**Background**

Some people have lost the right arm so high above the elbow that the stump can't steer a prosthesis. The shoulder must carry the arm. An orthopaedic workshop wants an above-elbow prosthetic arm for these wearers, whose left hand is sound. It fits about 60 a year, each to its wearer's own shape. A harness is fitted separately.

**Goals**

- Hold 1 kg in the hand in any arm position. With the arm straight, take a 50 N pull at the wrist.
- Bend the elbow from 5° or less to at least 120°, and hold it in steps of 15° or finer.
- Free the elbow with one finger, at no more than 10 N with the hand empty. The empty forearm must then stay put.
- Turn at least 75° each way above the elbow and at the wrist. Swing at least 70° outward at the shoulder.
- Grasp objects 50 mm across, and pinch with at least 10 N.
- Survive careless release in any position, and a 10 N sideways push on any fingertip.

**Constraints**

- Mass: at most 1.5 kg without harness.
- To match the sound arm, the elbow axis lies 330 mm below the shoulder's top and 260 mm from the wrist, each within 5 mm.
- Trade sizes: 67 mm round between upper arm and elbow, 40 mm outside at the wrist, M12 x 1.5 stud on the hand.
- Duty: 200 elbow settings a day, and a week away from mains supply.
- Environment: sweat, drizzle and clothing, 0 to 40 °C.
- The maker is a small orthopaedic and precision workshop. It has machining, sheet, plastics, moulding and printing equipment, and outside suppliers for castings, forgings, heat treatment, coatings and standard parts.

**Design reasoning**

## What 1 kg does to each joint

The grip lies about 350 mm from the elbow axis. There 1 kg gives 9.8 N x 0.35 m = 3.4 N·m, and forearm and hand add about 1 N·m. I design the elbow for 4.7 N·m. With the elbow square and the arm swung out, the same moment twists the joint above it.

At the shoulder the lever grows by 178 mm: 9.8 x 0.528 = 5.2 N·m, plus about 2.5 N·m for the arm itself. That makes 7.7 N·m. Friction at the shoulder and above the elbow gets about 1.5 times its load.

## Who moves the arm, and what carries it

| Choice | Alternative | Why it loses |
|---|---|---|
| The sound hand sets every joint | Powered elbow | A full lift at 4.7 N·m is 11 J, or 37 J at 30% efficiency. 1,400 lifts a week need 14 Wh, about 90 g of cells, plus some 300 g of motor and reducer. The arm would pass 1.5 kg. |
| Skin shells as structure | Tube inside a cosmetic cover | A 30 x 2 mm aluminium tube adds about 90 g over 190 mm of forearm, and the skin is still needed. |
| Toothed elbow lock with light swing friction | Friction alone | 7 N·m needs 1,430 N a side and doubles the lining pressure to 4.9 MPa. A knock can still move the arm. |
| Wrist friction squeezed onto the thread | Rubber ring under the hand | Half a turn of M12 x 1.5 moves the hand 0.75 mm, so the ring's grip would change with the angle. |

Away from their openings the shells are lightly stressed. Mid-forearm, a 2.5 mm wall about 52 mm across sees 2.4 N·m / 4,800 mm³ = 0.5 MPa. The difficulty lies where metal meets nylon, so pads and beds thicken the wall there.

## Shoulder: hinges that stay where they are put

A cap made to the wearer's shoulder ends in a cup that nests in the upper arm. One hinge in front and one behind share an axis. In each, a steel leaf turns between two phenolic washers under disc springs. At a friction coefficient of 0.25, four faces x 1,590 N x 7.23 mm x 0.25 give 11.5 N·m.

Rivets bearing on nylon alone would let it creep. The 4.25 mm cap wall is therefore clamped between strap and backing plate, with five rivets a side.

## Turning above the elbow

An aluminium ring bonded into the upper arm rests on cork. An M8 stud and two disc springs press it with 720 N. Cork gives 720 x 25 mm x 0.35 = 6.3 N·m and the bronze thrust washer about 0.9, so 7.2 N·m in all. The washer is keyed, so turning never reaches the nut. The parts above the cork have 1.3 mm of free travel, more than the 1.2 mm cork can lose.

## Elbow: lock for load, friction for handling

Twelve notches 12.2° apart cover 0.8° to 135°. At 23.5 mm radius the tooth carries 4.7 / 0.0235 = 200 N. Its 2 x 6 mm root sees 200 x 1.5 / 4 = 75 MPa in bending. The lock cage backs the bar to within 0.8 mm of the sector, which leaves little of the tooth unsupported.

The bar clears the notch after 3 mm. At 5.5 mm a ball plunger parks it, leaving the sound hand free to move the forearm. Linings on both sides give 2 x 715 N x 9.8 mm x 0.25 = 3.5 N·m, well above the empty forearm's 1 N·m.

## Wrist and hand

Disc springs and a side screw squeeze a slit acetal nut onto the hand's stud. I estimate 1.1 N·m, to be tested.

An M4 screw through the hand's disc runs in an arc groove in the wrist insert and stops the hand at 90° each way. Without it, about eleven turns backward would take the hand off. A 2 N·m twist puts 2 / 0.013 = 154 N on the screw, about 240 MPa in bending beside its socket. It goes in once the hand is screwed in, and the heel cap over it keeps it from backing out of the groove.

A spring closes the hand and keeps pressing when an object yields, which friction-set fingers can't do. A link moves the thumb against the fingers. The 2.6 mm wire gives 31 N·mm per degree, so 41° of preload is 1.26 N·m. At 13.7 mm along its leg that is 92 N, or 1.3 N·m on the 14.5 mm crank. Shared between finger and thumb over 103 mm of combined lever, it pinches with about 13 N.

Only thumb, index and middle fingers have flat steel cores. Ring and little fingers are bent wires that complete the hand.

Letting the open hand go is the hardest case. I estimate up to 20 N·m through the finger shaft's 6 mm hexagon, about 500 MPa in torsion and slightly more beside its tapped hole. That calls for 17-4PH aged to H1025, and leaves little margin.

## Materials and processes for 60 different arms

| Pieces | Material | Process | What it asks of the shape |
|---|---|---|---|
| Shells, cap, housing, sleeves | PA12 | Powder printing | Open cavities for powder removal; play at metal seats |
| Straps, leaves, link, lid | Stainless 304 | Laser, some bent | Even thickness, generous bends |
| Digit cores, crank | Spring stainless 301 | Laser | Flat outlines |
| Hand plates | Mild steel, coated | Laser and bend | Feet folded from the plate |
| Yoke, cage, shoe | Aluminium 6061 | Milling | Cutter radii in pockets |
| Ring, base plate, wrist insert | Aluminium 6061 | Turning, then milling | Round seats cut first |
| Sector, locking bar | 42CrMo4 | Laser or milling, then hardening | Working faces cut while soft |
| Shafts, pins, bushes | Stainless, bronze | Turning | Fits cut in one chucking |
| Finger and thumb tips | Rubber | Moulding | Sockets open at one end |

Printing needs no tool for a shape used once, and it makes pads, screw seats and the slider's tunnel in one go. A hand-laid laminate would need a form for each shell and added blocks inside. Tips don't depend on the wearer, so one mould for each kind serves every arm.

Screws, rivets, dowels, disc springs, clips, bumper and ball plunger are bought to standard sizes. There are no cables or hoses.

## Building it, and reaching the adjusters

1. Build the lock, slide it into the forearm and screw it down. Add slider and wrist insert.
2. Assemble yoke, bushes and sector, then base plate and housing. Fit shaft, linings, discs and straps.
3. Slide the straps into the forearm and screw them fast.
4. Bond the ring into the upper arm, set it on the cork and tighten the nut.
5. Rivet the cap, build its hinges and screw the leaves into the upper arm.
6. Build the hand with its spring slack. Then hook the spring's fixed leg round, drop the anchor pin in behind it and add the wrist disc.
7. Screw the hand in, put the stop screw through its disc and screw the heel cap on over it. Then set the wrist friction.

Every friction joint can be reset without dismantling the arm: the shoulder through the ears, the elbow at the shaft ends and the wrist through its side hole. The turntable's nut is reached through the cup's floor, with the arm off the wearer.

## Does it meet the brief?

| Target | Verdict |
|---|---|
| 1 kg in any position | Friction exceeds load: 11.5 against 7.7 N·m at the shoulder, 7.2 against 4.7 above the elbow. Complete load path and grip to be tested. |
| 50 N at the wrist | To be tested; the turntable is preloaded with 720 N |
| Elbow range and steps | Met: 0.8° to 135°, 12.2° steps; asked are 5° to 120° and 15° |
| Free with 10 N | Missed: 28 N when the empty forearm's 1 N·m rests on the tooth. Unloaded, about 5.5 N from the spring as the tooth clears, then some 11 N more to pass the ball plunger; friction and the ball plunger's share to be tested |
| Empty forearm stays put | Met by calculation: 3.5 against 1 N·m |
| Turning and outward swing | Met: 90° each way at both joints, 80° outward, against 75° and 70° |
| 50 mm grasp, 10 N pinch | Opening met: 65 mm between tips, 56 mm at the thumb pad. Pinch calculated at 13 N, to be tested. |
| Hand let go | To be tested; if the finger shaft yields, its 6 mm hexagon must grow |
| Elbow lock let go | Not shown. With 1 kg the forearm sinks, 4.4 against 3.5 N·m; the blow when the tooth drops into a moving sector must be worked out |
| 10 N on a fingertip | About 210 MPa in the ring finger's wire, bending and twist together; to be tested |
| 1.5 kg | Estimated 1.25 kg; to be weighed |
| Lengths | Met: about 332 mm to the shoulder's top, 258 mm to the forearm's end, for 330 and 260 mm within 5 mm |
| Trade sizes | Met: 67 mm band, 40 mm wrist, M12 x 1.5 |
| A week without mains | Met: no supply needed |
| 200 elbow settings a day | Wear of lock and linings to be tested |
| Sweat and drizzle | To be tested; joints are unsealed |
| Clothing, 0 to 40 °C | Open: a sleeve pulled off over the hand can drag the slider and free the elbow, so the slider needs a guard. Creep of the riveted nylon at 40 °C to be tested |

Two weak spots must go before any arm reaches a wearer: the unguarded slider and the lock's release force. Releasing the lock under load takes far more force: an estimated 28 N with 1 N·m resting on it. A 4:1 lever between finger and bar would make that 7 N, at four times the travel. The model lacks it: its pivot and 22 mm of finger travel have yet to be fitted into the forearm, and whether the lock spring still drives the bar home has to be tested.

The others stay open too. With the lock parked open, a forearm holding 1 kg sinks, so the wearer's instructions must say to lock it before loading the hand. Whether that is enough, or the linings must be pressed harder, is a question for the workshop. Cork and linings need resetting as they settle. The lock steel relies on grease, and the hand plates on their coating; if sweat gets through, both must change to stainless grades.

design.py (build123d, millimetres) builds the pieces and their assembly, and ends with product, the parts list, where each made piece names the folder of its shop programs. Its other words: bodies: what moves as one, the first standing still; joins: how the copies of a body hold; joints: a tree, each at 0 in the pose drawn; after: joints that move first; holds_by: the pair that keeps a setting, or hand, or load; stops: copies that meet at the end of a range; loops: pins that close a linkage; followers: pushed along until they touch; springs: their two ends; order: each copy with the way it comes from, and how far; show: about six seconds of the product at work; stands: false if it is held, hung or bolted down; mounted: what a wall, door or bench holds; carries: the load of its use; yearly: how many are made in a year; spec: the ratings, loads, sizes and flows of such a product; drives: what moves each axis; tools: tool points with their payload. Part 1 of 3:

FILE: design.py
"""Exoskeletal right arm prosthesis: shoulder cap, upper arm, turntable, locking elbow, forearm, friction wrist and spring-closed hand."""
import functools
import math
from bisect import bisect
from itertools import accumulate

from build123d import *


def sin(angle):
    return math.sin(math.radians(angle))


def cos(angle):
    return math.cos(math.radians(angle))


def polar(radius, angle, about=(0, 0)):
    return about[0] + radius * cos(angle), about[1] + radius * sin(angle)


def heading(a, b):
    return math.degrees(math.atan2(b[1] - a[1], b[0] - a[0]))


def corner(a, b, opposite):
    """The angle between the sides a and b of a triangle."""
    return math.degrees(math.acos((a * a + b * b - opposite * opposite) / (2 * a * b)))


# ---------------------------------------------------------------- pose and ranges
ELBOW_HEIGHT = 39.4
FLEXION, FULL_FLEXION = 74, 135
TURN, TURN_RANGE = 15, 90
SUPINATION, WRIST_RANGE = 50, 90
ABDUCTION = 80
FINGER_SWING = 33

# ---------------------------------------------------------------- standards
PITCH = {2: 0.4, 2.5: 0.45, 3: 0.5, 4: 0.7, 5: 0.8, 8: 1.25, 10: 1.5}
CLEAR = {2.5: 2.9, 3: 3.4, 4: 4.5, 5: 5.3}
SPOT_FACE = {2.5: 5.2, 3: 6.2}  # for the heads of ISO 7380
SOCKET = {2.5: 1.5, 3: 2, 4: 2.5, 5: 3}
COUNTERSUNK, SUNK = 2.24, 0.1  # head of ISO 10642, in thread diameters; how far it lies below a working face
LEAD_IN = 0.3
PRESS, RUN = 0.03, 0.06  # on the shaft's diameter
DOWEL_PRESS = 0.02  # off the hole's
PRINT_PLAY, PRINT_FIT = 0.2, 0.35  # round what is glued or let into nylon, and round what slides into it
SLIP, KEY_PLAY = 0.1, 0.2  # in a plain hole and as end float; in a laser-cut keyed hole
HEX_PLAY = 0.04  # off a hexagon that slides in a broached hole
TAKE_UP = 0.4  # left free behind what a screw clamps, and beside a bent face

# Upper arm, housing and cap are measured up the arm from the elbow axis; x points back, y outward.
RINGS, RING_POINTS = 36, 56
DOME_ANGLES = range(6, 90, 12)
WALL, CAP_WALL, HOUSING_WALL = 2.5, 3, 2.3
TROUGH_WALL, TROUGH_FROM, TROUGH_TO, TROUGH_TOP = 5.8, -66, -16, -8  # the forearm is thicker between lock cage and straps
SHOULDER_Z = 178
CUP_RADIUS, RIM_RADIUS = 36.5, 1.2
# The cap's sections fan from the cup to the rim: inner y, z; outer y, z; front, back
CAP_ROWS = ((-CUP_RADIUS, SHOULDER_Z, CUP_RADIUS, SHOULDER_Z, -37, 37, 2, 2.1, 2.1, 2),
            (-38, 186, 38, 196, -44, 44, 1.8, 2.5, 2.5, 1.8),
            (-39.5, 190, 43, 222, -51, 50, 2, 2.9, 3, 2),
            (-41, 192, 46, 255, -57, 55, 2.1, 3.1, 3.4, 2.2),
            (-42.5, 194, 40, 292, -62, 59, 2.3, 3.2, 3.7, 2.4),
            (-44, 195, 20, 320, -66, 61, 2.4, 3.3, 3.9, 2.7),
            (-46, 196, -14, 333, -69, 63, 2.5, 3.3, 4, 2.9))
# Level sections: height; front, back; inner, outer side; fullness
UPPER_ROWS = ((54.5, -32.5, 32.5, -32.5, 32.5, 2), (75, -35, 32, -33.5, 33.5, 2), (100, -36.5, 32, -34, 34, 2), (124, -37, 34, -35, 35, 2),
              (145, -37.5, 37.5, -36.5, 36.5, 2), (163, -40.5, 40.5, -37.5, 37.5, 2), (178, -45.5, 45.5, -40, 40, 2), (194, -51, 51, -44, 44, 2))
ARMPIT_Z, EAR_TOP, EAR_INNER, EAR_OUTER = 163.5, 192, -11, 9.5
SWING_CUT = ((EAR_OUTER, SHOULDER_Z), (8.5, 153), (27, 139))  # the outer rim is cut down for the arm to swing out
HOUSING_ROWS = ((0, -31, 27, -28.3, 28.3, 2.3), (15, -31, 27, -28.3, 28.3, 2.3), (30, -32, 28.5, -30.5, 30.5, 2.15),
                (41, -32.5, 31.5, -32, 32, 2), (49.9, -32.5, 32.5, -32.5, 32.5, 2))
HOUSING_DOME = 30
# Forearm sections: distance from the elbow axis; bottom, top; inner, outer side; fullness
FOREARM = 258
WRIST_DROP = 4
FOREARM_ROWS = ((1, -35.5, 27, -34.5, 34.5, 2.6), (45, -35.5, 27, -34.5, 34.5, 2.6), (80, -35.5, 26, -33.5, 33.5, 2.3), (113, -34.5, 23.5, -30, 30, 2.1),
                (148, -31.5, 20.5, -26, 26, 2), (183, -26.5, 17, -22, 22, 2), (215, -24, 15.5, -20, 20, 2), (FOREARM, -24, 16, -20, 20, 2))
FOREARM_AXES = Plane((0, 0, 0), x_dir=(0, 0, 1), z_dir=(-1, 0, 0))
CUT_OUT = ((-99, 32), (-86, 21), (-62, 9.5), (-8.5, 9.5), (-8.5, -8), (5, -17.5))
CUT_OUT_RADII = (20, 30, 5, 5)
COVER_X, COVER_LENGTH, COVER_WIDTH, COVER_WALL, COVER_ANGLE = -97, 61, 36, 2, 55
HATCH_LENGTH, HATCH_WIDTH = 38, 22
COVER_SEATS = ((-25, 29.3), (25, 33))  # along the cover, out from the forearm's axis
COVER_FOOT, COVER_HEAD = 8, 2.7
FOREARM_HOLES = ((-149, 0, 2), (-110, 10, 3.5), (-65, -125, 3.5), (-29, -125, 2.5))  # vents and drains: x, angle from the top, diameter

# ---------------------------------------------------------------- shoulder hinge
STRAP_T, STRAP_WIDTH, STRAP_LENGTH, STRAP_RADIUS, STRAP_FOLD, STRAP_LEAN = 3.04, 10, 39, 4, 45, 17
STRAP_FACE = 35.3  # outer face of the eye, from the arm's axis
EYE_RADIUS, STRAP_KNEE, STRAP_TAB = 9, 8, 7
STRAP_BASE, STRAP_BASE_TOP = 18, 11.5  # the bar widens at its foot, away from the pivot
RIVET_D, RIVET_EDGE = 3, 4.5
# Across and along the bar
RIVETS = (*((STRAP_BASE - STRAP_WIDTH / 2, y) for y in (-2, 7)), *((STRAP_WIDTH / 2, y) for y in (16, 24.5, 33)))
# The rivets close on steel at both ends, with the cap's wall between strap and backing plate: 8 MPa in its holes as the shoulder slips
BACKING_T, BACKING_HOLLOW, RIVET_WALL = 1.21, (2.5, 5.6, 6), 4.25
RIVET_GRIP = STRAP_T + RIVET_WALL + BACKING_T
RIVET_BOSS = ((-2, 4.8), (RIVET_WALL, 1.2))  # height above the strap, margin round the backing plate
WINDOW_EDGE = 1.5  # across the bar; the cap's wall ends square there
FRICTION_T, PIVOT_D, PIVOT_HEX, PIVOT_SCREW = 0.5, 10, 11, 5
PIVOT_FLANGE, PIVOT_FLANGE_T, PRESSURE_T, PRESSURE_HEX = 16, 2, 1.9, 8
LEAF_T, LEAF_WIDTH, LEAF_KNEE, LEAF_LENGTH, LEAF_RADIUS, LEAF_FOLD, LEAF_LUG = 3.04, 12, 10, 54, 4, 12, 13
LEAF_SCREWS, LEAF_GRIP = (18, 48), 2.7  # along the leaf; shell under the head
LEAF_FACE = STRAP_FACE + FRICTION_T + LEAF_T
PRESSURE_Z = 2 * FRICTION_T + LEAF_T  # out from the strap
PIVOT_LENGTH = PRESSURE_Z + PRESSURE_T
# Outside, bore, thickness, fitted height. Two nested press with 1590 N: 11.5 N m on the four faces, 1.5 times the level arm with 1 kg
SHOULDER_SPRING = (15, PIVOT_SCREW + 0.2, 0.7, 0.84)
PIVOT_SEAT = PIVOT_LENGTH + SHOULDER_SPRING[2] + SHOULDER_SPRING[3]  # of the screw that sets the friction
EAR_HOLE, EAR_HOLE_RISE = 15.6, 1.5  # a key reaches that screw through the ear
STOP_PIN, STOP_PIN_LENGTH, STOP_LUG, STOP_ANGLE = 4, 6, 4.5, 225
STOP_RADIUS = (LEAF_WIDTH + STOP_PIN) / 2 / sin(45)
SOCKET_WAY = 21  # in the cup's floor, for a socket on the turntable's nut

# ---------------------------------------------------------------- turntable
TABLE_Z = 50
PLATE_D, PLATE_T, SKIRT, RECESS_D = 57, 5.5, 5, 51
BOSS_D, BOSS_FLATS = 14, 11
STUD = 8
CORK_D, CORK_BORE, CORK_SHEET, CORK_T = 56, 44, 1.5, 1.2  # 0.76 MPa squeeze the sheet by a fifth
SINK = CORK_T + 0.1  # free under band, flange, stop pin's track, thrust washer and springs: more than the cork can lose
RING_Z = TABLE_Z + CORK_T
RING_FLANGE, RING_D, RING_BORE, RING_FLOOR, RING_H = 61, 58, 52, 5.5, 17
RING_FLANGE_T = UPPER_ROWS[0][0] - RING_Z
RING_GROOVES, GROOVE_WIDTH, GROOVE_DEPTH = (7, 12), 2, 1
TABLE_PIN, TABLE_PIN_LENGTH, TABLE_PIN_RADIUS, TRACK_WIDTH, TRACK_DEPTH = 5, 10, 18.5, 5.4, 4
BAND_D, BAND_H = 67, 4.9  # the 67 mm upper-arm connection
BAND_Z = RING_Z + RING_FLANGE_T - BAND_H
BAND_SCREW_Z, BAND_SCREWS = 2.8, range(0, 360, 120)
SEAM_D, SEAM_H = 63, 0.8  # the seam between upper arm and band
LIP_D = RING_FLANGE - 0.7  # the housing's lip runs up inside the band, and shields the cork
BAND_FLAT, BAND_FACING = 0.45, 260  # depth of the flat at the first screw, and where it looks
THRUST_D, THRUST_T, WASHER_D, WASHER_T = 26, 3.04, 24, 2
THRUST_Z = CORK_T + RING_FLOOR  # above the base plate
BOSS_H, BOSS_SHOULDER = THRUST_Z + THRUST_T - SINK, THRUST_Z - SINK
# Two in series press with 720 N over 1.1 mm: 7.2 N m on cork and thrust washer, 1.5 times forearm and hand with 1 kg
TABLE_SPRING = (23, STUD + 0.2, 0.8, 0.99)
TABLE_SCREWS = [(x, y) for x in (-10, 10) for y in (-16, 16)]
COLLAR_SCREW_Z, COLLAR_SEAT, COLLAR_SCREWS = 42.5, 31.7, range(0, 360, 60)

# ---------------------------------------------------------------- elbow
YOKE_TOP = TABLE_Z - PLATE_T
YOKE_X, YOKE_Y, YOKE_CHAMFER, CHEEK_T, CHEEK_RADIUS, CHEEK_SHOULDER = 19, 22, 24.5, 10, 12, 3
WEB_Z, BRIDGE_Z = 18, 33
HEAD_SLOT, HEAD_SLOT_DEPTH = 13.2, 5.6
CHEEK_SCREW_Z, CHEEK_SCREWS = 8, ((45, 28.2), (135, 31), (225, 31), (315, 28.2))  # round the arm, seat of the head
SHAFT_D, SHAFT_FLATS, SHAFT_SCREW, SHAFT_TAP = 8, 6.4, 4, 8.5
LINING_D, LINING_T, LINING_WEAR = 24, 2, 0.8  # a friction lining on each cheek, and what it may lose
BUSH_D, BUSH_FLANGE, BUSH_FLANGE_T = 10, 14, LINING_T - LINING_WEAR
PILOT_D = BUSH_D - 0.15  # the bushes run on into the sector's eye, and centre it
SADDLE_Y, SADDLE_T, SADDLE_WIDTH, SADDLE_LENGTH, SADDLE_HEAD = 29.1, 3.04, 12, 67, 8
SADDLE_SCREWS, SADDLE_SEAT = (21, 37, 60), 34.1
DISC_D, DISC_RIM, DISC_HUB = 25, 3, 16
DISC_T = SADDLE_Y - YOKE_Y - LINING_T
DISC_PIN, DISC_PIN_LENGTH, DISC_PIN_X, DISC_SLOT_DEPTH = 3, 6, 10, 3.3  # a pin in the strap drives the disc
DISC_SLOT_ROOT = DISC_PIN_X - DISC_PIN / 2 - KEY_PLAY
SHAFT_SHOULDER, SHAFT_END = SADDLE_Y - LINING_WEAR, SADDLE_Y + SADDLE_T - LINING_WEAR
# One under each cap; they press with 715 N: 3.5 N m of swing friction. Unlocked, the forearm stays where it is let go, and with 1 kg it comes to rest short of the bumper
ELBOW_SPRING = (14, 7.2, 0.8, 0.9)
PIVOT_CAP_D, PIVOT_CAP_T, SPIGOT_D, SPIGOT_H = 14, 2.5, ELBOW_SPRING[1] - 0.2, 0.6
PIVOT_CAP_Y = SADDLE_Y + SADDLE_T + ELBOW_SPRING[3]
WINDOW_RADIUS, WINDOW_NOSE = 13.3, (-13, -3, 6)
SLOT_WIDTH, SLOT_FROM, SLOT_TO = 11, 143, 352
SECTOR_T, SECTOR_RADIUS, LUG_RADIUS, TANG = 4.76, 24.5, 29.5, 16
SECTOR_SCREWS = ((-8, 25.5), (8, 25.5))
ACCESS_D = 7.5
TABLE_TAP, SECTOR_TAP, CAGE_TAP, BUMPER_TAP, LID_TAP = 8, 9, 8.5, 7.5, 4.5  # depths of the blind threads
NOTCHES, NOTCH_WIDTH, NOTCH_ROOT = 12, 2.2, 21.5
NOTCH_PITCH = (FULL_FLEXION - FLEXION) / 5
EXTENSION = FULL_FLEXION - (NOTCHES - 1) * NOTCH_PITCH
LOCK_TILT, LOCK_TRAVEL = 22, 5.5  # the tooth is free after 3 mm; at the end of the travel the detent holds the lock open
NOTCH_ANGLES = [270 + LOCK_TILT - EXTENSION - k * NOTCH_PITCH for k in range(NOTCHES)]
TOOTH, TOOTH_END, BAR, BAR_END, BAR_PLAY = 2, 25, 6, 54, 0.1
BAR_MIDDLE = (BAR - TOOTH) / 2  # below the radius through the tooth
ROD_T, ROD_EYE, ROD_PIN, CLEVIS = 1.9, 3, 3, 2.2
BAR_PIN, BAR_EAR = (BAR_END - ROD_EYE, -5), BAR_END - 6.5
CAGE_FOOT, CAGE_BACK, CAGE_FRONT, CAGE_SHOULDER, CAGE_SIDE, CAGE_MOUTH, CAGE_ROOF = -30, -27, -63, -19.5, 10.5, 37, 5
NOSE_END, NOSE_SIDE, NOSE_ROOT, NOSE_RADIUS = SECTOR_RADIUS + 0.8, 5, -16.5, 8.5  # the cage's nose reaches into the housing, and backs the bar right at its tooth
ROOF_END, CAGE_TAIL = BAR_EAR - TAKE_UP, 1.5
CAGE_FACE = (BAR + BAR_PLAY) / 2
CAGE_SCREWS, CAGE_SCREW_Y, CAGE_SEAT = (-32, -50), -6.5, -34.9
LID_T, LID_SCREWS = 1.21, ((-31, -27), (-42, -27))
SPRING_D, SPRING_WIRE, SPRING_FITTED, SPRING_FREE, SPRING_COILS, SPRING_SEAT = 4.2, 0.4, 12.5, 21.5, 12, 4.5  # 3.6 N on the bar, 5.7 N drawn back
DETENT_THREAD, DETENT_LENGTH, DETENT_BALL, DETENT_STROKE = 4, 9, 2.5, 0.8  # ball plunger M4: it holds the bar with 12 N
DETENT_X, DETENT_BITE = 42, 0.4  # along the bar; how far the free ball stands in its side
DIMPLE_D, RIDGE, RELIEF_WIDTH, RELIEF_DEPTH = 1.7, 0.3, 3, 0.6
BUMPER_X, BUMPER_Z, BUMPER_D, BUMPER_H, BUMPER_STEM = -15.5, -22.5, 6, 4, 12
BUMPER_LUG = 25  # the sector's lug reaches across the bumper's face
SLIDER_AT, SLIDER_SLOPE = (-159.5, 18.1), 6
KNOB_LENGTH, KNOB_WIDTH, KNOB_H, OVERTRAVEL = 9, 12, 3.4, 0.6
NECK_LENGTH, NECK_WIDTH, NECK_SUNK, SLIDER_WALL = 5, 6, 1, 3
SHOE_FROM, SHOE_TO, SHOE_H, SHOE_TOP = -15, 9, 7, -SLIDER_WALL - PRINT_PLAY
SHOE_PIN = (SHOE_FROM + ROD_EYE, SHOE_TOP - SHOE_H / 2)
CLEVIS_END = SHOE_PIN[0] + ROD_EYE + 1.4
TUNNEL_WALL, TUNNEL = 2, ((-14, 3, 5.6, 1.2), (-6, 0, 0, 0), (16, 0, 0, 0))  # x; flare of sides, floor and roof

# ---------------------------------------------------------------- wrist
INSERT_D, INSERT_LENGTH, INSERT_SUNK = 34, 18, 0.5
WRIST_THREAD, WRIST_PITCH, WRIST_STUD = 12, 1.5, 19  # M12 x 1.5, the European hand stud
WRIST_SCREW_X, WRIST_SEAT, WRIST_TAP, WRIST_SCREWS = 9, 19, 5, (10, 130, 250)
WRIST_GAP, WRIST_D, WRIST_T = 1.2, 39, 3
LINER_D, LINER_FLANGE, LINER_FLANGE_T, LINER_FLATS, LINER_SLIT = 17, 24, 3, 18, 2
STUD_WAY = 14  # in the shell's wall behind the liner
BRAKE_X, BRAKE_ANGLE, BRAKE_THREAD, BRAKE_LENGTH, BRAKE_TAP = 8, 310, 10, 8, 7.5  # the adjusting screw, behind the shell's end and round from its top
BRAKE_Z = INSERT_SUNK - BRAKE_X
PRESSER_D, PRESSER_T, PRESSER_SEAT = 8, 1.21, 7.8  # the seat is a flat on the liner, so far from the axis
SEAT_LENGTH = PRESSER_D + 2 * TAKE_UP
# Four in series squeeze the slit liner onto the stud's thread with 270 N: 1.1 N m at any angle and depth of the hand, and 0.5 to 1.5 within a quarter turn of the screw
WRIST_SPRING, WRIST_SPRINGS = (PRESSER_D, 3.2, 0.5, 0.59), 4
# The stop screw goes through the hand's disc into an arc groove in the insert, which is deeper than it can reach
WRIST_STOP, WRIST_STOP_LENGTH, WRIST_STOP_RADIUS, WRIST_STOP_ANGLE = 4, 8, 13, -58
WRIST_STOP_AT = polar(WRIST_STOP_RADIUS, WRIST_STOP_ANGLE)  # below the lower plate, behind the heel cap
WRIST_TRACK_WIDTH, WRIST_TRACK_DEPTH = 4.4, 4.8

# ---------------------------------------------------------------- hand: x toward the fingertips, y out of the palm, z toward the thumb
BASE_X = WRIST_GAP + WRIST_T
FRAME_T, FRAME_RADIUS, LOWER_Z, TOP_Z = 1.9, 2, -6, 14
FOOT_X = BASE_X + FRAME_T + FRAME_RADIUS
FOOT_FROM, FOOT_TO, FOOT_LENGTH, FOOT_HOLE = 8, 15.5, 7.5, 4
FOOT_Y = (FOOT_FROM + FOOT_TO) / 2
FOOT_HEIGHTS = (LOWER_Z + FRAME_RADIUS + FOOT_HOLE, TOP_Z - FRAME_RADIUS - FOOT_HOLE)
FOOT_SCREWS = [(side * FOOT_Y, z) for side in (-1, 1) for z in FOOT_HEIGHTS]
CLAMP_T, CLAMP_WIDTH = 3.04, 6.5
JOGGLE_X, JOGGLE_ANGLE, EAR_Z, EAR_RADIUS = 24, 50, 0, 6
JOGGLE_RAMP = (EAR_Z - LOWER_Z + FRAME_T - (2 * FRAME_RADIUS + FRAME_T) * (1 - cos(JOGGLE_ANGLE))) / sin(JOGGLE_ANGLE)
EAR_X = JOGGLE_X + (2 * FRAME_RADIUS + FRAME_T) * sin(JOGGLE_ANGLE) + JOGGLE_RAMP * cos(JOGGLE_ANGLE)
BARREL_AT, KNUCKLE_AT, THUMB_AT = (15, 0), (40.5, -16), (37.5, 16)
KNUCKLE_BOSS = 7.5
BARREL_D, BARREL_BORE, BARREL_FLOOR, BARREL_SLOT, BARREL_SLOT_X, BARREL_FACING = 20, 18.2, 1.2, 18, 5, -38
BARREL_H = TOP_Z - LOWER_Z - SLIP
ARBOR_D, ARBOR_THREAD, ARBOR_STUD, ARBOR_RELIEF, BARREL_HOLE, FRAME_TAP = 10.5, 4, 13.2, 1.5, 4.2, 6
HEEL_D, HEEL_H, HEEL_EDGE, HEEL_NUT_ROOM = 20, 17, 6, 3.7
CORE_T, HUB_RADIUS = 3.04, 6.5
MIDDLE_Z, CRANK_Z, RING_FINGER_Z, LITTLE_Z, CARRIER_END = -1.5, 5.5, -14, -29, -32.5
INDEX_Z = TOP_Z + FRAME_T + 0.2
THUMB_Z = TOP_Z - CORE_T - 0.2
JOURNAL_D, SPINDLE_D, SPINDLE_HEX, CARRIER_D, CARRIER_TOP, SPACER_D, KNUCKLE_BUSH = 9, 7, 6, 6.5, -9.5, 10.5, 11
SPINDLE_SHORT = 0.6  # below the index finger, so that the screw clamps all five pieces on the spindle
FINGER_STRAIGHT, FINGER_RADIUS, FINGER_WIDTH = 20, 31, 5.5
SLEEVE_D, SLEEVE_ARC, INDEX_BARE, MIDDLE_BARE = 11, 68, 2, 18
# Each sleeve is open at both ends, for powder and air. It lies against one side of its core, and polyurethane glue fills the play
SLEEVE_PLAY, SLEEVE_CORNER = 1, 0.4
SLEEVE_SHIFT = (SLEEVE_PLAY - SLIP) / 2
TIP_D, TIP_STRAIGHT = 12, 8
PEG_LENGTH, PEG_END = 9, 4  # the steel core runs on into the rubber tip, and takes the blow when the hand snaps shut
# The wire fingers are bent from rod that is ground to h6, and pressed right through the finger shaft
WIRE_D, WIRE_TAIL, WIRE_ARC, WIRE_SLEEVE_D, WIRE_SLEEVE_ARC = 3, 3, 66, 7.5, 72
WIRE_BORE = WIRE_D + SLEEVE_PLAY
PLUG_D, PLUG_LENGTH = WIRE_BORE - PRINT_FIT, 3  # on the cap that shuts a wire finger's sleeve
RING_FINGER, LITTLE_FINGER = (12, 40), (10, 33)  # straight from the knuckle, radius of the curl
TIP_AT = polar(FINGER_RADIUS, SLEEVE_ARC - 90, (KNUCKLE_AT[0] + FINGER_STRAIGHT, KNUCKLE_AT[1] + FINGER_RADIUS))
PAD_AT = polar(TIP_STRAIGHT, SLEEVE_ARC, TIP_AT)
THUMB_BARE, THUMB_SLEEVE_END, THUMB_SLEEVE_D, THUMB_OFFSET = 12.5, 45.5, 12.5, 2
PAD_FACE, PAD_BACK, PAD_WIDTH, PAD_FROM, PAD_TO = 6.5, 4.4, 10, 18, 56  # the thumb's rubber pad, from its axis and along it
THUMB_PIN, THUMB_PIN_HEAD, THUMB_HUB_D, THUMB_SEAT_D = 4, 7, 8, 7
# The thumb is aimed so that its pad just meets the index finger's tip.
THUMB_AIM = heading(THUMB_AT, PAD_AT) + math.degrees(math.asin((PAD_FACE + TIP_D / 2) / math.dist(THUMB_AT, PAD_AT)))
# Crank, link
CRANK, CRANK_ANGLE, THUMB_CRANK, THUMB_CRANK_ANGLE, LINK_EYE = 14.5, 174, 13, -60, 4
CRANK_PIN_AT, THUMB_PIN_AT = polar(CRANK, CRANK_ANGLE, KNUCKLE_AT), polar(THUMB_CRANK, THUMB_AIM + THUMB_CRANK_ANGLE, THUMB_AT)
LINK = math.dist(CRANK_PIN_AT, THUMB_PIN_AT)
LINK_PIN, LINK_PIN_SEAT, LINK_PIN_HEAD, LINK_PIN_HEAD_H, PEEN_D = 4, 3, 5.5, 3, 4.4
LINK_ROOM = THUMB_Z - CRANK_Z - CORE_T
CRANK_EYE, CRANK_PIN, CRANK_PIN_HEAD, CRANK_PIN_HEAD_H = 4.5, 5, 7, 1.2
ROLLER_D, ROLLER_T, ROLLER_ROOT, ROLLER_GROOVE = 8, 3, 7, 1.4
CRANK_PIN_OPEN = polar(CRANK, CRANK_ANGLE - FINGER_SWING, KNUCKLE_AT)
THUMB_SWING = heading(THUMB_AT, CRANK_PIN_OPEN) + corner(math.dist(THUMB_AT, CRANK_PIN_OPEN), THUMB_CRANK, LINK) - THUMB_AIM - THUMB_CRANK_ANGLE
PILLAR_D, PILLAR_RADIUS, PILLAR_ANGLE, SPUR, SPUR_RADIUS, PLATE_EDGE = 6, 14.5, 210, 12.5, 2.5, 4.5
PILLAR_AT = polar(PILLAR_RADIUS, PILLAR_ANGLE, KNUCKLE_AT)
# The crank's spur meets the pillar when the hand is wide open.
SPUR_ANGLE = PILLAR_ANGLE + FINGER_SWING + math.degrees(math.acos((HUB_RADIUS - SPUR_RADIUS) / SPUR) - math.acos((HUB_RADIUS + PILLAR_D / 2) / PILLAR_RADIUS))
COIL_WIRE, COIL_RADIUS, COIL_PITCH, COIL_LEG, COIL_START, COIL_PRELOAD = 2.6, 7.2, 2.7, 17, -30, 41  # wound up so far as it sits: a pinch of 12 to 18 N over the 65 mm opening
COIL_HEADING = heading(BARREL_AT, CRANK_PIN_AT) + math.degrees(math.asin((COIL_RADIUS + (COIL_WIRE + ROLLER_ROOT) / 2) / math.dist(BARREL_AT, CRANK_PIN_AT)))
COIL_ANGLE = 6 * 360 + COIL_HEADING - 90 - COIL_START
COIL_Z = THUMB_Z + ROLLER_T / 2 - COIL_PITCH * COIL_ANGLE / 360
ANCHOR_PIN = 5
ANCHOR_AT = polar(COIL_LEG - 3, COIL_START - 90, polar(COIL_RADIUS + (COIL_WIRE + ANCHOR_PIN - RUN) / 2, COIL_START, BARREL_AT))
THUMB_CLIP, ANCHOR_CLIP, CLIP_PLAY = (3.2, 7, 0.6), (4, 9, 0.7), 0.05  # DIN 6799: groove, outside, thickness


# ================================================================ skins
def ring(y0, z0, y1, z1, x0, x1, *fullness):
    """The points of a closed section from (y0, z0) to (y1, z1), x0 to x1 wide. A fullness of 2 is an ellipse."""
    middle, across, along = Vector(x0 + x1, y0 + y1, z0 + z1) / 2, Vector(x1 - x0, 0, 0) / 2, Vector(0, y1 - y0, z1 - z0) / 2
    points = []
    for k in range(RING_POINTS):
        u, v, n = -sin(360 * k / RING_POINTS), cos(360 * k / RING_POINTS), fullness[4 * k // RING_POINTS]
        points.append(middle + (across * u + along * v) / (abs(u) ** n + abs(v) ** n) ** (1 / n))
    return points


def even(rows, count):
    """Rows at even steps, on curves that pass through the given ones and never overshoot them."""
    steps = [max(math.dist(a[0:2], b[0:2]), math.dist(a[2:4], b[2:4])) for a, b in zip(rows, rows[1:])]
    rates = [[(v - u) / h for u, v in zip(a, b)] for a, b, h in zip(rows, rows[1:], steps)]
    slopes = [rates[0], *([2 * p * q / (p + q) if p * q > 0 else 0 for p, q in zip(a, b)] for a, b in zip(rates, rates[1:])), rates[-1]]
    run, out = [0, *accumulate(steps)], []
    for i in range(count):
        k = min(bisect(run, s := run[-1] * i / (count - 1)), len(steps)) - 1
        t, h = (s - run[k]) / steps[k], steps[k]
        out.append([(1 + 2 * t) * (1 - t) ** 2 * a + t * (1 - t) ** 2 * h * p + t * t * (3 - 2 * t) * b + t * t * (t - 1) * h * q
                    for a, b, p, q in zip(rows[k], rows[k + 1], slopes[k], slopes[k + 1])])
    return out


def inward(rings, wall, closed):
    """The rings of the room behind a wall. At an open end they reach just past the rim."""
    out = []
    for i, points in enumerate(rings):
        before, after = rings[max(i - 1, 0)], rings[min(i + 1, len(rings) - 1)]
        out.append([p - wall * (points[(k + 1) % RING_POINTS] - points[k - 1]).cross(after[k] - before[k]).normalized() for k, p in enumerate(points)])
    for end, past in ((0, wall if closed else -0.5), (-1, 0.5)):
        a, b, c = rings[end][::RING_POINTS // 3][:3]
        normal = (b - a).cross(c - a).normalized()
        out[end] = [p + normal * (past - (p - a).dot(normal)) for p in out[end]]
    return out


@functools.cache
def body(rows, wall=0, dome=0):
    """A smooth solid through rows; with a wall, the room inside it. dome: a round end of that depth below the first row."""
    rows = [r if len(r) > 6 else (r[3], r[0], r[4], r[0], r[1], r[2], *[r[5]] * 4) for r in rows]
    y0, z, y1, _, x0, x1, *fullness = rows[0]
    x, y = (x0 + x1) / 2, (y0 + y1) / 2
    if dome:
        rows = [(y + (y0 - y) * sin(a), z - dome * cos(a), y + (y1 - y) * sin(a), z - dome * cos(a), x + (x0 - x) * sin(a), x + (x1 - x) * sin(a), *fullness) for a in DOME_ANGLES] + rows
    rings = [ring(*row) for row in even(rows, RINGS)]
    if wall:
        rings = inward(rings, wall, dome)
    skin = Face.make_surface_from_array_of_points([[*points, points[0]] for points in rings], tol=0.08, min_deg=3, max_deg=4)
    return Solid(Shell([skin, *(Face(Wire([edge])) for edge in skin.edges() if edge.is_closed)]))


# ================================================================ features
ON_BASE = (Align.CENTER, Align.CENTER, Align.MIN)


def rod(d, z0, z1, mode=Mode.ADD):
    with Locations((0, 0, z0)):
        Cylinder(d / 2, z1 - z0, align=ON_BASE, mode=mode)


def taper(d0, d1, z0, z1):
    with Locations((0, 0, z0)):
        Cone(d0 / 2, d1 / 2, z1 - z0, align=ON_BASE)


def bore(d, z0, z1):
    rod(d, z0, z1, Mode.SUBTRACT)


def block(x0, x1, y0, y1, z0, z1, mode=Mode.ADD):
    with Locations((x0, y0, z0)):
        Box(x1 - x0, y1 - y0, z1 - z0, align=Align.MIN, mode=mode)


def tapped(d, depth):
    """A blind thread, with the tap drill's hole beyond it."""
    bore(d, -depth, 0)
    bore(d - PITCH[d], -depth - 3 * PITCH[d], 0)


def countersunk(d, depth, above=3):
    """A clearance hole with the seat of an ISO 10642 head at z = 0."""
    head = COUNTERSUNK * d
    bore(CLEAR[d], -depth, 0)
    bore(head, 0, above)
    Cone(CLEAR[d] / 2, head / 2, (head - CLEAR[d]) / 2, align=(Align.CENTER, Align.CENTER, Align.MAX), mode=Mode.SUBTRACT)


def peen(mode=Mode.ADD):
    """The cone into which a link pin's end is peened, below z = 0."""
    Cone(LINK_PIN_SEAT / 2, PEEN_D / 2, (PEEN_D - LINK_PIN_SEAT) / 2, align=(Align.CENTER, Align.CENTER, Align.MAX), mode=mode)


def rims(part, *circles):
    """The round edges about the z axis with these (diameter, z)."""
    return [e for e in part.edges().filter_by(GeomType.CIRCLE) if any(abs(2 * e.radius - d) < 1e-4 and (e.arc_center - Vector(0, 0, z)).length < 1e-4 for d, z in circles)]


def belt(*discs):
    """A face whose edge runs anticlockwise round the discs (x, y, radius): radius 0 is a corner, a negative one a hollow."""
    lines = []
    for a, b in zip(discs, discs[1:] + discs[:1]):
        outward = heading(a, b) - math.degrees(math.acos((a[2] - b[2]) / math.dist(a[:2], b[:2])))
        lines.append((Vector(polar(a[2], outward, a)), Vector(polar(b[2], outward, b))))
    edges = []
    for (start, end), (onward, _) in zip(lines, lines[1:] + lines[:1]):
        edges.append(Edge.make_line(start, end))
        if (onward - end).length > 1e-6:
            edges.append(Edge.make_tangent_arc(end, end - start, onward))
    return Face(Wire(edges))


def flatted(d, across):
    """A round section with two flats, square to y."""
    with BuildSketch() as section:
        Circle(d / 2)
        Rectangle(d + 2, across, mode=Mode.INTERSECT)
    return section.sketch


def beyond_bend(plane, x, t, radius, angle):
    """The underside of the flat that follows a bend at x; a positive angle folds up."""
    centre = t + radius if angle > 0 else -radius
    return plane * Pos(x, 0, centre) * Rot(0, -angle, 0) * Pos(0, 0, -centre)


def bend(plane, x, y0, y1, t, radius, angle):
    """Adds the bend that starts at x, from y0 to y1, and gives the flat that follows."""
    edge = Face(Wire.make_polygon([(x, y0, 0), (x, y1, 0), (x, y1, t), (x, y0, t)]))
    add(Solid.revolve(edge, abs(angle), Axis((x, 0, t + radius if angle > 0 else -radius), (0, -angle, 0))).moved(plane))
    return beyond_bend(plane, x, t, radius, angle)


def flat(face, t, plane=Location(), mode=Mode.ADD):
    add(Solid.extrude(face, (0, 0, t)).moved(plane), mode=mode)


def hex_face(across):
    return Face(Wire.make_polygon([polar(across / 2 / cos(30), 60 * k) for k in range(6)]))


def hexagon(across, z0, z1, mode=Mode.ADD):
    flat(hex_face(across), z1 - z0, Pos(0, 0, z0), mode)


def mill_hexagon(across, z0, z1):
    """Takes six flats off a round piece."""
    with PolarLocations(0, 6):
        block(-across, across, across / 2, across, z0, z1, Mode.SUBTRACT)


def radial(angle, radius, z):
    """A place on a round wall; its z points outward."""
    return Rot(0, 0, angle) * Pos(radius, 0, z) * Rot(0, 90, 0)


FLIP = Rot(180, 0, 0)
SIDE_VIEW = Plane.XZ.location  # x stays, y is up, z points to the body side
SIDES = (Location(), Rot(0, 0, 180))


def round_forearm(x, angle, radius):
    """A place on the forearm's wall, at an angle from its top toward the body side; its z points outward."""
    return Pos(x, 0, -WRIST_DROP) * Rot(angle, 0, 0) * Pos(0, 0, radius)


# ================================================================ shoulder
def strap_place(side):
    """side 1 is the rear strap, -1 the front one."""
    return Plane((side * STRAP_FACE - STRAP_T * (side > 0), 0, SHOULDER_Z), x_dir=(0, 1, 0), z_dir=(1, 0, 0)).location * Rot(0, 0, -STRAP_LEAN)


def strap_level(side, height=0):
    """The flat of a strap's bar, at a height above the face that lies on the cap."""
    return strap_place(side) * beyond_bend(Location(), STRAP_KNEE, STRAP_T, STRAP_RADIUS, -side * STRAP_FOLD) * Pos(0, 0, STRAP_T * (side > 0) + side * height)


def strap_back(side, at=(0, 0), height=0):
    """A place over a strap's bar; z points out through the cap's wall."""
    return strap_level(side, height) * Pos(*at) * Rot(0, 90 - 90 * side, 0)


def over_strap(side, face, low, high, mode=Mode.ADD):
    """Extrudes a face between two heights above a strap's bar."""
    flat(face, high - low, strap_level(side, low if side > 0 else high), mode)


STRAP_STOP = polar(STOP_RADIUS, STOP_ANGLE + STRAP_LEAN)
LEAF_PLACE = Plane((LEAF_FACE, 0, SHOULDER_Z), x_dir=(0, 0, -1), z_dir=(-1, 0, 0)).location
LEAF_SHANK = beyond_bend(Location(), LEAF_KNEE, LEAF_T, LEAF_RADIUS, LEAF_FOLD)
PIVOT_PLACE = Pos(STRAP_FACE, 0, SHOULDER_Z) * Rot(0, 90, 0)


def strap_eye():
    return belt((STRAP_KNEE, -STRAP_TAB, 0), (STRAP_KNEE, EYE_RADIUS, 0), (0, 0, EYE_RADIUS), (*STRAP_STOP, STOP_LUG))


def strap_bar(margin=0):
    r = 3
    return belt((-margin, -STRAP_TAB - margin, 0), (STRAP_BASE - r, r - STRAP_TAB, r + margin), (STRAP_BASE - r, STRAP_BASE_TOP - r, r + margin), (STRAP_WIDTH + r, STRAP_BASE_TOP + r, margin - r),
                (STRAP_WIDTH - r, STRAP_LENGTH - r, r + margin), (r, STRAP_LENGTH - r, r + margin))


def shoulder_strap(side):
    with BuildPart() as strap:
        flat(strap_eye(), STRAP_T)
        bar = bend(Location(), STRAP_KNEE, -STRAP_TAB, EYE_RADIUS, STRAP_T, STRAP_RADIUS, -side * STRAP_FOLD)
        flat(strap_bar(), STRAP_T, bar)
        hexagon(PIVOT_HEX, 0, STRAP_T, Mode.SUBTRACT)
        with Locations(STRAP_STOP):
            bore(STOP_PIN - DOWEL_PRESS, 0, STRAP_T)
        with Locations(*(bar * Pos(*at) for at in RIVETS)):
            bore(RIVET_D + SLIP, 0, STRAP_T)
    return strap.part


def make_rear_strap():
    return shoulder_strap(1)


def make_front_strap():
    return shoulder_strap(-1)


def backing_outline(margin=0):
    """It is hollowed where the leaf swings past."""
    x, y, hollow = BACKING_HOLLOW
    return belt(*((*RIVETS[k], RIVET_EDGE + margin) for k in (0, 1, 4, 2)), (x, y, margin - hollow))


def make_backing_plate():
    """It lies outside the cap, under all the rivets of one strap."""
    with BuildPart() as plate:
        flat(backing_outline(), BACKING_T)
        with Locations(*RIVETS):
            bore(RIVET_D + SLIP, 0, BACKING_T)
    return plate.part


def leaf_eye():
    """The eye, and the fan whose flank meets the stop pin when the arm is swung right out."""
    flank = STOP_ANGLE - ABDUCTION + 90
    tip = polar(STOP_PIN / 2, flank - 90, polar(LEAF_LUG, flank))
    root = (STOP_PIN / 2 / sin(flank), 0)
    with BuildSketch() as eye:
        Circle(EYE_RADIUS)
        Rectangle(LEAF_KNEE, LEAF_WIDTH, align=(Align.MIN, Align.CENTER))
        with BuildLine():
            Polyline(tip, root, (tip[0], -tip[1]))
            ThreePointArc((tip[0], -tip[1]), (-math.hypot(*tip), 0), tip)
        make_face()
    return eye.face()


def leaf_shank():
    return belt((0, -LEAF_WIDTH / 2, 0), (LEAF_LENGTH - 2, 2 - LEAF_WIDTH / 2, 2), (LEAF_LENGTH - 2, LEAF_WIDTH / 2 - 2, 2), (0, LEAF_WIDTH / 2, 0))


def make_shoulder_leaf():
    with BuildPart() as leaf:
        flat(leaf_eye(), LEAF_T)
        shank = bend(Location(), LEAF_KNEE, -LEAF_WIDTH / 2, LEAF_WIDTH / 2, LEAF_T, LEAF_RADIUS, LEAF_FOLD)
        flat(leaf_shank(), LEAF_T, shank)
        bore(PIVOT_D, 0, LEAF_T)
        with Locations(*(shank * Pos(x, 0) for x in LEAF_SCREWS)):
            bore(3, 0, LEAF_T)
    return leaf.part


def washer(d, hole, t):
    with BuildPart() as part:
        rod(d, 0, t)
        bore(hole, 0, t)
    return part.part


def make_friction_washer():
    return washer(2 * EYE_RADIUS, PIVOT_D + 0.2, FRICTION_T)


def make_pressure_washer():
    """The bush's small hexagon keys it: it is the second friction face, and nothing turns under springs and screw."""
    with BuildPart() as part:
        rod(2 * EYE_RADIUS, 0, PRESSURE_T)
        hexagon(PRESSURE_HEX, 0, PRESSURE_T, Mode.SUBTRACT)
    return part.part


PIVOT_END, PIVOT_STEP = PIVOT_LENGTH - TAKE_UP, PRESSURE_Z - TAKE_UP


def pivot_bush_turned():
    """z = 0 is the strap's outer face. The smooth flange is all that the wearer's side sees."""
    bottom = -STRAP_T - PIVOT_FLANGE_T
    with BuildPart() as bush:
        rod(PIVOT_FLANGE, bottom, -STRAP_T)
        rod(PIVOT_HEX + 2, -STRAP_T, -LEAD_IN)
        rod(PIVOT_D - RUN, -LEAD_IN, PIVOT_END)
        bore(PIVOT_SCREW, bottom, PIVOT_END)
        chamfer(rims(bush, (PIVOT_FLANGE, bottom)), 0.5)
        chamfer(rims(bush, (PIVOT_D - RUN, PIVOT_END), (PIVOT_HEX + 2, -LEAD_IN)), 0.6)
    return bush.part


def make_pivot_bush():
    with BuildPart() as bush:
        add(pivot_bush_turned())
        mill_hexagon(PIVOT_HEX + PRESS, -STRAP_T, 0)
        mill_hexagon(PRESSURE_HEX - HEX_PLAY, PIVOT_STEP, PIVOT_END)
    return bush.part


def make_shoulder_cap():
    with BuildPart() as room:
        add(body(CAP_ROWS, CAP_WALL, CUP_RADIUS))
        for side in (1, -1):  # pads under the whole of each strap
            over_strap(side, strap_bar(), 0, 15, Mode.SUBTRACT)
    with BuildPart() as cap:
        add(body(CAP_ROWS, 0, CUP_RADIUS))
        for side in (1, -1):  # bosses under the backing plates
            loft([backing_outline(margin).moved(strap_level(side, height)) for height, margin in RIVET_BOSS], ruled=True)
        add(room.part, mode=Mode.SUBTRACT)
        fillet(cap.faces().filter_by(GeomType.PLANE).sort_by(Axis.Z)[-1].edges(), RIM_RADIUS)  # the rim lies on the skin
        bore(SOCKET_WAY, SHOULDER_Z - CUP_RADIUS - 1, SHOULDER_Z)
        window = belt((0, 0, LEAF_LUG + 0.7), (*STRAP_STOP, STOP_LUG + 1.2), (STRAP_KNEE + 4, 1.6 - STRAP_TAB, 2), (STRAP_KNEE + 4, EYE_RADIUS - 1.6, 2))
        for side in (1, -1):
            flat(window, 24, strap_place(side) * Pos(0, 0, -6 if side > 0 else STRAP_T - 18), Mode.SUBTRACT)
            with Locations(strap_level(side)):
                block(-STRAP_RADIUS, WINDOW_EDGE, -STRAP_TAB, EYE_RADIUS, -RIVET_WALL, RIVET_WALL, Mode.SUBTRACT)
            over_strap(side, strap_bar(TAKE_UP), -8, 0, Mode.SUBTRACT)
            over_strap(side, backing_outline(TAKE_UP), RIVET_WALL, 15, Mode.SUBTRACT)
            with Locations(*(strap_back(side, at) for at in RIVETS)):
                bore(RIVET_D + PRINT_PLAY, 0, RIVET_WALL)
    return cap.part


def make_upper_arm_shell():
    bottom, ring_top = UPPER_ROWS[0][0], RING_Z + RING_H
    shanks = [side * LEAF_PLACE * LEAF_SHANK for side in SIDES]
    with BuildPart() as room:
        add(body(UPPER_ROWS, WALL))
        bore(2 * BAND_D, bottom - 1, ring_top)  # collar for the ring
        with Locations(*shanks):  # pads under the leaves
            block(3, LEAF_LENGTH + 2, -LEAF_WIDTH / 2 - 2, LEAF_WIDTH / 2 + 2, -10, 1.2, Mode.SUBTRACT)
    with BuildPart() as shell:
        add(body(UPPER_ROWS))
        add(room.part, mode=Mode.SUBTRACT)
        bore(RING_D + PRINT_PLAY, bottom, ring_top + 1)
        chamfer(rims(shell, (RING_D + PRINT_PLAY, bottom)), 0.5)
        add(washer(2 * BAND_D, SEAM_D, SEAM_H + 1).moved(Pos(0, 0, bottom - 1)), mode=Mode.SUBTRACT)
        with Locations(*shanks):
            block(-1, LEAF_LENGTH + PRINT_PLAY, -LEAF_WIDTH / 2 - PRINT_PLAY, LEAF_WIDTH / 2 + PRINT_PLAY, 0, 5, Mode.SUBTRACT)
            with Locations(*(Pos(x, 0, -LEAF_GRIP) * FLIP for x in LEAF_SCREWS)):
                countersunk(3, 4, above=8)
        with BuildSketch(Plane.YZ):
            with BuildLine():
                rim = FilletPolyline((-60, ARMPIT_Z), (EAR_INNER, ARMPIT_Z), (EAR_INNER, EAR_TOP), (EAR_OUTER, EAR_TOP), *SWING_CUT, (60, SWING_CUT[-1][1]), radius=9)
                Polyline(rim @ 1, (60, EAR_TOP + 20), (-60, EAR_TOP + 20), rim @ 0)
            make_face()
        extrude(amount=70, both=True, mode=Mode.SUBTRACT)
        with Locations(*(side * PIVOT_PLACE for side in SIDES)):  # room for washers, leaf, stop pin and springs
            bore(2 * (EYE_RADIUS + TAKE_UP), -1, PIVOT_LENGTH + PRINT_PLAY)
            bore(2 * (STOP_RADIUS + TAKE_UP) + STOP_PIN, -1, FRICTION_T + LEAF_T + PRINT_PLAY)
        with BuildSketch(Plane.YZ):
            with Locations((0, SHOULDER_Z + EAR_HOLE_RISE / 2)):
                SlotCenterToCenter(EAR_HOLE_RISE, EAR_HOLE, rotation=90)
        extrude(amount=70, both=True, mode=Mode.SUBTRACT)
    return shell.part


# ================================================================ turntable
def make_turntable_ring():
    with BuildPart() as part:
        rod(RING_FLANGE, 0, RING_FLANGE_T)
        rod(RING_D, 0, RING_H)
        bore(RING_BORE, RING_FLOOR, RING_H)
        bore(BOSS_D, 0, RING_FLOOR)
        for z in RING_GROOVES:  # they key the resin that bonds the shell
            add(washer(RING_D + 2, RING_D - 2 * GROOVE_DEPTH, GROOVE_WIDTH).moved(Pos(0, 0, z)), mode=Mode.SUBTRACT)
        chamfer(rims(part, (RING_D, RING_H), (RING_BORE, RING_H), (BOSS_D, 0), (RING_FLANGE, 0)), LEAD_IN)
        flat(pin_track(), TRACK_DEPTH, mode=Mode.SUBTRACT)
    return part.part


def pin_track(radius=TABLE_PIN_RADIUS, pin=TABLE_PIN, width=TRACK_WIDTH, reach=TURN_RANGE):
    """The arc groove whose ends limit the turn."""
    end = reach - math.degrees((width - pin) / 2 / radius)
    with BuildSketch() as track:
        SlotArc(Edge.make_circle(radius, start_angle=-end, end_angle=end), width)
    return track.face()


def make_turntable_band():
    with BuildPart() as band:
        rod(BAND_D, 0, BAND_H)
        bore(RING_FLANGE + SLIP, 0, BAND_H)
        chamfer(band.edges().filter_by(GeomType.CIRCLE), LEAD_IN)
        with Locations(*(radial(angle, BAND_D / 2, BAND_SCREW_Z) for angle in BAND_SCREWS)):
            bore(2.5, -4, 0)
        block(BAND_D / 2 - BAND_FLAT, BAND_D, -BAND_D, BAND_D, 0, BAND_H, Mode.SUBTRACT)
    return band.part


def make_cork_disc():
    """As cut; the ring squeezes it."""
    return washer(CORK_D, CORK_BORE, CORK_SHEET)


def make_thrust_washer():
    """The base plate's boss keys it: the ring turns under it, and no turning reaches springs and nut."""
    with BuildPart() as part:
        with BuildSketch():
            Circle(THRUST_D / 2)
            add(flatted(BOSS_D + KEY_PLAY, BOSS_FLATS + KEY_PLAY), mode=Mode.SUBTRACT)
        extrude(amount=THRUST_T)
    return part.part


def make_base_plate():
    """z = 0 is the turntable face."""
    bottom = -PLATE_T - SKIRT
    with BuildPart() as plate:
        rod(PLATE_D, bottom, 0)
        rod(BOSS_D - SLIP, 0, BOSS_H)
        bore(RECESS_D, bottom, -PLATE_T)
        bore(STUD, bottom, BOSS_H)
        chamfer(rims(plate, (PLATE_D, bottom), (RECESS_D, bottom), (PLATE_D, 0), (BOSS_D - SLIP, BOSS_H)), LEAD_IN)
        with Locations(*SIDES):
            block(-BOSS_D, BOSS_D, BOSS_FLATS / 2, BOSS_D, BOSS_SHOULDER, BOSS_H, Mode.SUBTRACT)
        with Locations(*((x, y, -SUNK) for x, y in TABLE_SCREWS)):
            countersunk(4, PLATE_T)
        with Locations((TABLE_PIN_RADIUS, 0)):
            bore(TABLE_PIN - DOWEL_PRESS, -PLATE_T, 0)
        with Locations(*(radial(angle, PLATE_D / 2, COLLAR_SCREW_Z - TABLE_Z) for angle in COLLAR_SCREWS)):
            bore(2.5, -4, 0)
    return plate.part


# ================================================================ elbow
def yoke_plan():
    with BuildSketch() as plan:
        Rectangle(2 * YOKE_X, 2 * YOKE_Y)
        Rectangle(2 * YOKE_CHAMFER, 2 * YOKE_CHAMFER, rotation=45, mode=Mode.INTERSECT)
    return plan.face()

def yoke_side():
    return belt((0, 0, CHEEK_RADIUS), (YOKE_X, CHEEK_SHOULDER, 0), (YOKE_X, YOKE_TOP, 0), (-YOKE_X, YOKE_TOP, 0), (-YOKE_X, CHEEK_SHOULDER, 0))


def make_yoke():
    inner = YOKE_Y - CHEEK_T
    with BuildPart() as yoke:
        flat(yoke_side(), 2 * YOKE_Y, Pos(0, YOKE_Y, 0) * SIDE_VIEW)
        flat(yoke_plan(), YOKE_TOP + CHEEK_RADIUS, Pos(0, 0, -CHEEK_RADIUS), Mode.INTERSECT)
        block(-YOKE_X, YOKE_X, -inner, inner, -CHEEK_RADIUS, WEB_Z, Mode.SUBTRACT)
        block(-YOKE_X, YOKE_X, -inner, SECTOR_T / 2, WEB_Z, BRIDGE_Z, Mode.SUBTRACT)
        block(-YOKE_X, YOKE_X, -HEAD_SLOT / 2, HEAD_SLOT / 2, YOKE_TOP - HEAD_SLOT_DEPTH, YOKE_TOP, Mode.SUBTRACT)  # holds the stud's hexagon
        with Locations(SIDE_VIEW):
            bore(BUSH_D, -YOKE_Y, YOKE_Y)
            with Locations(*SECTOR_SCREWS):
                bore(ACCESS_D, 0, YOKE_Y)
                with Locations((0, 0, -SECTOR_T / 2)):
                    tapped(4, SECTOR_TAP)
        with Locations(*((x, y, YOKE_TOP) for x, y in TABLE_SCREWS)):
            tapped(4, TABLE_TAP)
        with Locations(*(radial(angle, YOKE_CHAMFER, CHEEK_SCREW_Z) for angle, _ in CHEEK_SCREWS)):
            bore(2.5, -CHEEK_T, 0)
    return yoke.part


def make_elbow_bush():
    end = LEAD_IN - YOKE_Y
    with BuildPart() as bush:
        rod(PILOT_D, end, -CHEEK_T)
        taper(PILOT_D, BUSH_D + PRESS, -CHEEK_T, 1 - CHEEK_T)
        rod(BUSH_D + PRESS, 1 - CHEEK_T, 0)
        rod(BUSH_FLANGE, 0, BUSH_FLANGE_T)
        bore(SHAFT_D, end, BUSH_FLANGE_T)
        chamfer(rims(bush, (PILOT_D, end), (SHAFT_D, end), (SHAFT_D, BUSH_FLANGE_T), (BUSH_FLANGE, BUSH_FLANGE_T)), LEAD_IN)
    return bush.part


def make_elbow_shaft():
    """The straps float on its flats, and its end screws set the swing friction."""
    with BuildPart() as shaft:
        rod(SHAFT_D - RUN, -SHAFT_END, SHAFT_END)
        chamfer(shaft.edges().filter_by(GeomType.CIRCLE), LEAD_IN)
        with Locations(Location(), FLIP):
            with Locations(*SIDES):
                block(-SHAFT_D, SHAFT_D, SHAFT_FLATS / 2, SHAFT_D, SHAFT_SHOULDER, SHAFT_END, Mode.SUBTRACT)
            with Locations((0, 0, SHAFT_END)):
                tapped(SHAFT_SCREW, SHAFT_TAP)
    return shaft.part


def make_elbow_lining():
    """The bush's flange centres it on the yoke's cheek."""
    return washer(LINING_D, BUSH_FLANGE + KEY_PLAY, LINING_T)


def pivot_disc_turned():
    """z = 0 is the face that rubs on the lining."""
    with BuildPart() as disc:
        with BuildSketch(Plane.XZ):
            Polygon((0, 0), (DISC_D / 2, 0), (DISC_D / 2, DISC_RIM), (DISC_HUB / 2, DISC_T), (0, DISC_T), align=None)
        revolve()
        bore(SHAFT_D + SLIP, 0, DISC_T)
        chamfer(rims(disc, (DISC_D, 0), (SHAFT_D + SLIP, 0)), LEAD_IN)
    return disc.part


def make_pivot_disc():
    """The strap covers the slot that takes its pin."""
    r = (DISC_PIN + SLIP) / 2
    with BuildPart() as disc:
        add(pivot_disc_turned())
        flat(belt((-DISC_D, 0, r), (-DISC_SLOT_ROOT - r, 0, r)), DISC_SLOT_DEPTH, Pos(0, 0, DISC_T - DISC_SLOT_DEPTH), Mode.SUBTRACT)
    return disc.part


def make_pivot_cap():
    """z = 0 bears on the disc spring, which its spigot centres."""
    with BuildPart() as cap:
        rod(PIVOT_CAP_D, 0, PIVOT_CAP_T)
        rod(SPIGOT_D, -SPIGOT_H, 0)
        chamfer(rims(cap, (PIVOT_CAP_D, PIVOT_CAP_T)), 1)
        with Locations((0, 0, PIVOT_CAP_T)):
            countersunk(SHAFT_SCREW, PIVOT_CAP_T + SPIGOT_H)
    return cap.part


def make_forearm_strap():
    r = 3
    with BuildPart() as strap:
        with BuildSketch() as outline:
            Circle(SADDLE_HEAD)
            add(belt((0, SADDLE_WIDTH / 2, 0), (r - SADDLE_LENGTH, SADDLE_WIDTH / 2 - r, r), (r - SADDLE_LENGTH, r - SADDLE_WIDTH / 2, r), (0, -SADDLE_WIDTH / 2, 0)))
            fillet([v for v in outline.vertices() if -SADDLE_HEAD < v.X < 0], 6)
            add(flatted(SHAFT_D + KEY_PLAY, SHAFT_FLATS + KEY_PLAY), mode=Mode.SUBTRACT)
        extrude(amount=SADDLE_T)
        with Locations(*((-x, 0) for x in SADDLE_SCREWS)):
            bore(3, 0, SADDLE_T)
        with Locations((-DISC_PIN_X, 0)):
            bore(DISC_PIN - DOWEL_PRESS, 0, SADDLE_T)
    return strap.part


def sector_blank():
    """The sector before its notches are cut: a tang, a lug that the lock cage meets at full flexion, and one for the bumper."""
    top = BRIDGE_Z - TAKE_UP
    with BuildSketch() as blank:
        Circle(SECTOR_RADIUS)
        with Locations((TANG, -10)):
            Rectangle(20, 40, align=Align.MIN, mode=Mode.SUBTRACT)
        add(belt((TANG, -10, 0), (TANG - 2, top - 2, 2), (2 - TANG, top - 2, 2), (-TANG, 0, 0)))
        with Locations(Rot(0, 0, NOTCH_ANGLES[-1])):
            add(belt((17, -CAGE_ROOF, 0), (17, -CAGE_ROOF - 9, 0), (LUG_RADIUS - 1.5, -CAGE_ROOF - 2.4, 1), (LUG_RADIUS - 0.5, -CAGE_ROOF - 0.5, 0.5)))
        with Locations(Rot(0, 0, 270 - EXTENSION)):
            add(belt((-BUMPER_X, 0, 0), (-BUMPER_X - 0.5, BUMPER_LUG - 0.5, 0.5), (11.5, BUMPER_LUG - 1, 1), (0, TANG - 1, 0)))
        Circle(BUSH_D / 2, mode=Mode.SUBTRACT)
        with Locations(*SECTOR_SCREWS):
            Circle(CLEAR[4] / 2, mode=Mode.SUBTRACT)
    return blank.face()


def make_sector():
    with BuildPart() as sector:
        flat(sector_blank(), SECTOR_T)
        with BuildSketch():
            with Locations(*(Rot(0, 0, angle) * Pos(NOTCH_ROOT + 4, 0) for angle in NOTCH_ANGLES)):
                SlotOverall(8, NOTCH_WIDTH)
        extrude(amount=SECTOR_T, mode=Mode.SUBTRACT)
    return sector.part


def make_elbow_housing():
    top, skirt = HOUSING_ROWS[-1][0], TABLE_Z - PLATE_T - SKIRT
    with BuildPart() as room:
        add(body(HOUSING_ROWS, HOUSING_WALL, HOUSING_DOME))
        bore(2 * BAND_D, skirt - 1, top + 1)  # collar for the base plate
        with Locations(*(radial(angle, YOKE_CHAMFER, CHEEK_SCREW_Z) for angle, _ in CHEEK_SCREWS)):
            bore(6.5, 0.05, 10)  # bosses
    with BuildPart() as housing:
        add(body(HOUSING_ROWS, 0, HOUSING_DOME))
        add(room.part, mode=Mode.SUBTRACT)
        bore(PLATE_D + PRINT_FIT, skirt - 1.5, top)
        chamfer(rims(housing, (PLATE_D + PRINT_FIT, top)), 0.5)
        add(washer(2 * BAND_D, LIP_D, BAND_H).moved(Pos(0, 0, BAND_Z - SINK)), mode=Mode.SUBTRACT)
        for y in (-YOKE_Y, YOKE_Y + 15):
            flat(belt((0, 0, WINDOW_RADIUS), WINDOW_NOSE), 15, Pos(0, y, 0) * SIDE_VIEW, Mode.SUBTRACT)
        with BuildSketch(Plane.XZ):  # way for the lock cage's nose and the bumper
            Polygon((0, 0), *(polar(60, angle) for angle in (SLOT_FROM, 210, 270, SLOT_TO)), align=None)
        extrude(amount=SLOT_WIDTH / 2, both=True, mode=Mode.SUBTRACT)
        block(0, BUMPER_LUG + TAKE_UP, -SECTOR_T / 2 - TAKE_UP, SECTOR_T / 2 + TAKE_UP, -HOUSING_DOME, BRIDGE_Z, Mode.SUBTRACT)  # the sector's lug passes here as the housing goes on
        with Locations(*(radial(angle, COLLAR_SEAT, COLLAR_SCREW_Z) for angle in COLLAR_SCREWS), *(radial(angle, seat, CHEEK_SCREW_Z) for angle, seat in CHEEK_SCREWS)):
            bore(CLEAR[2.5], -8, 0)
            bore(SPOT_FACE[2.5], 0, 3)
    return housing.part


# ================================================================ elbow lock, drawn in the forearm's side view
BAR_PLACE = Rot(0, 0, 180 + LOCK_TILT)  # x runs out along the bar, y down from its tooth
SLIDER_PLACE = Pos(SLIDER_AT[0], 0, SLIDER_AT[1]) * Rot(0, -SLIDER_SLOPE, 0) * Rot(0, 0, 180)  # x is the way it slides
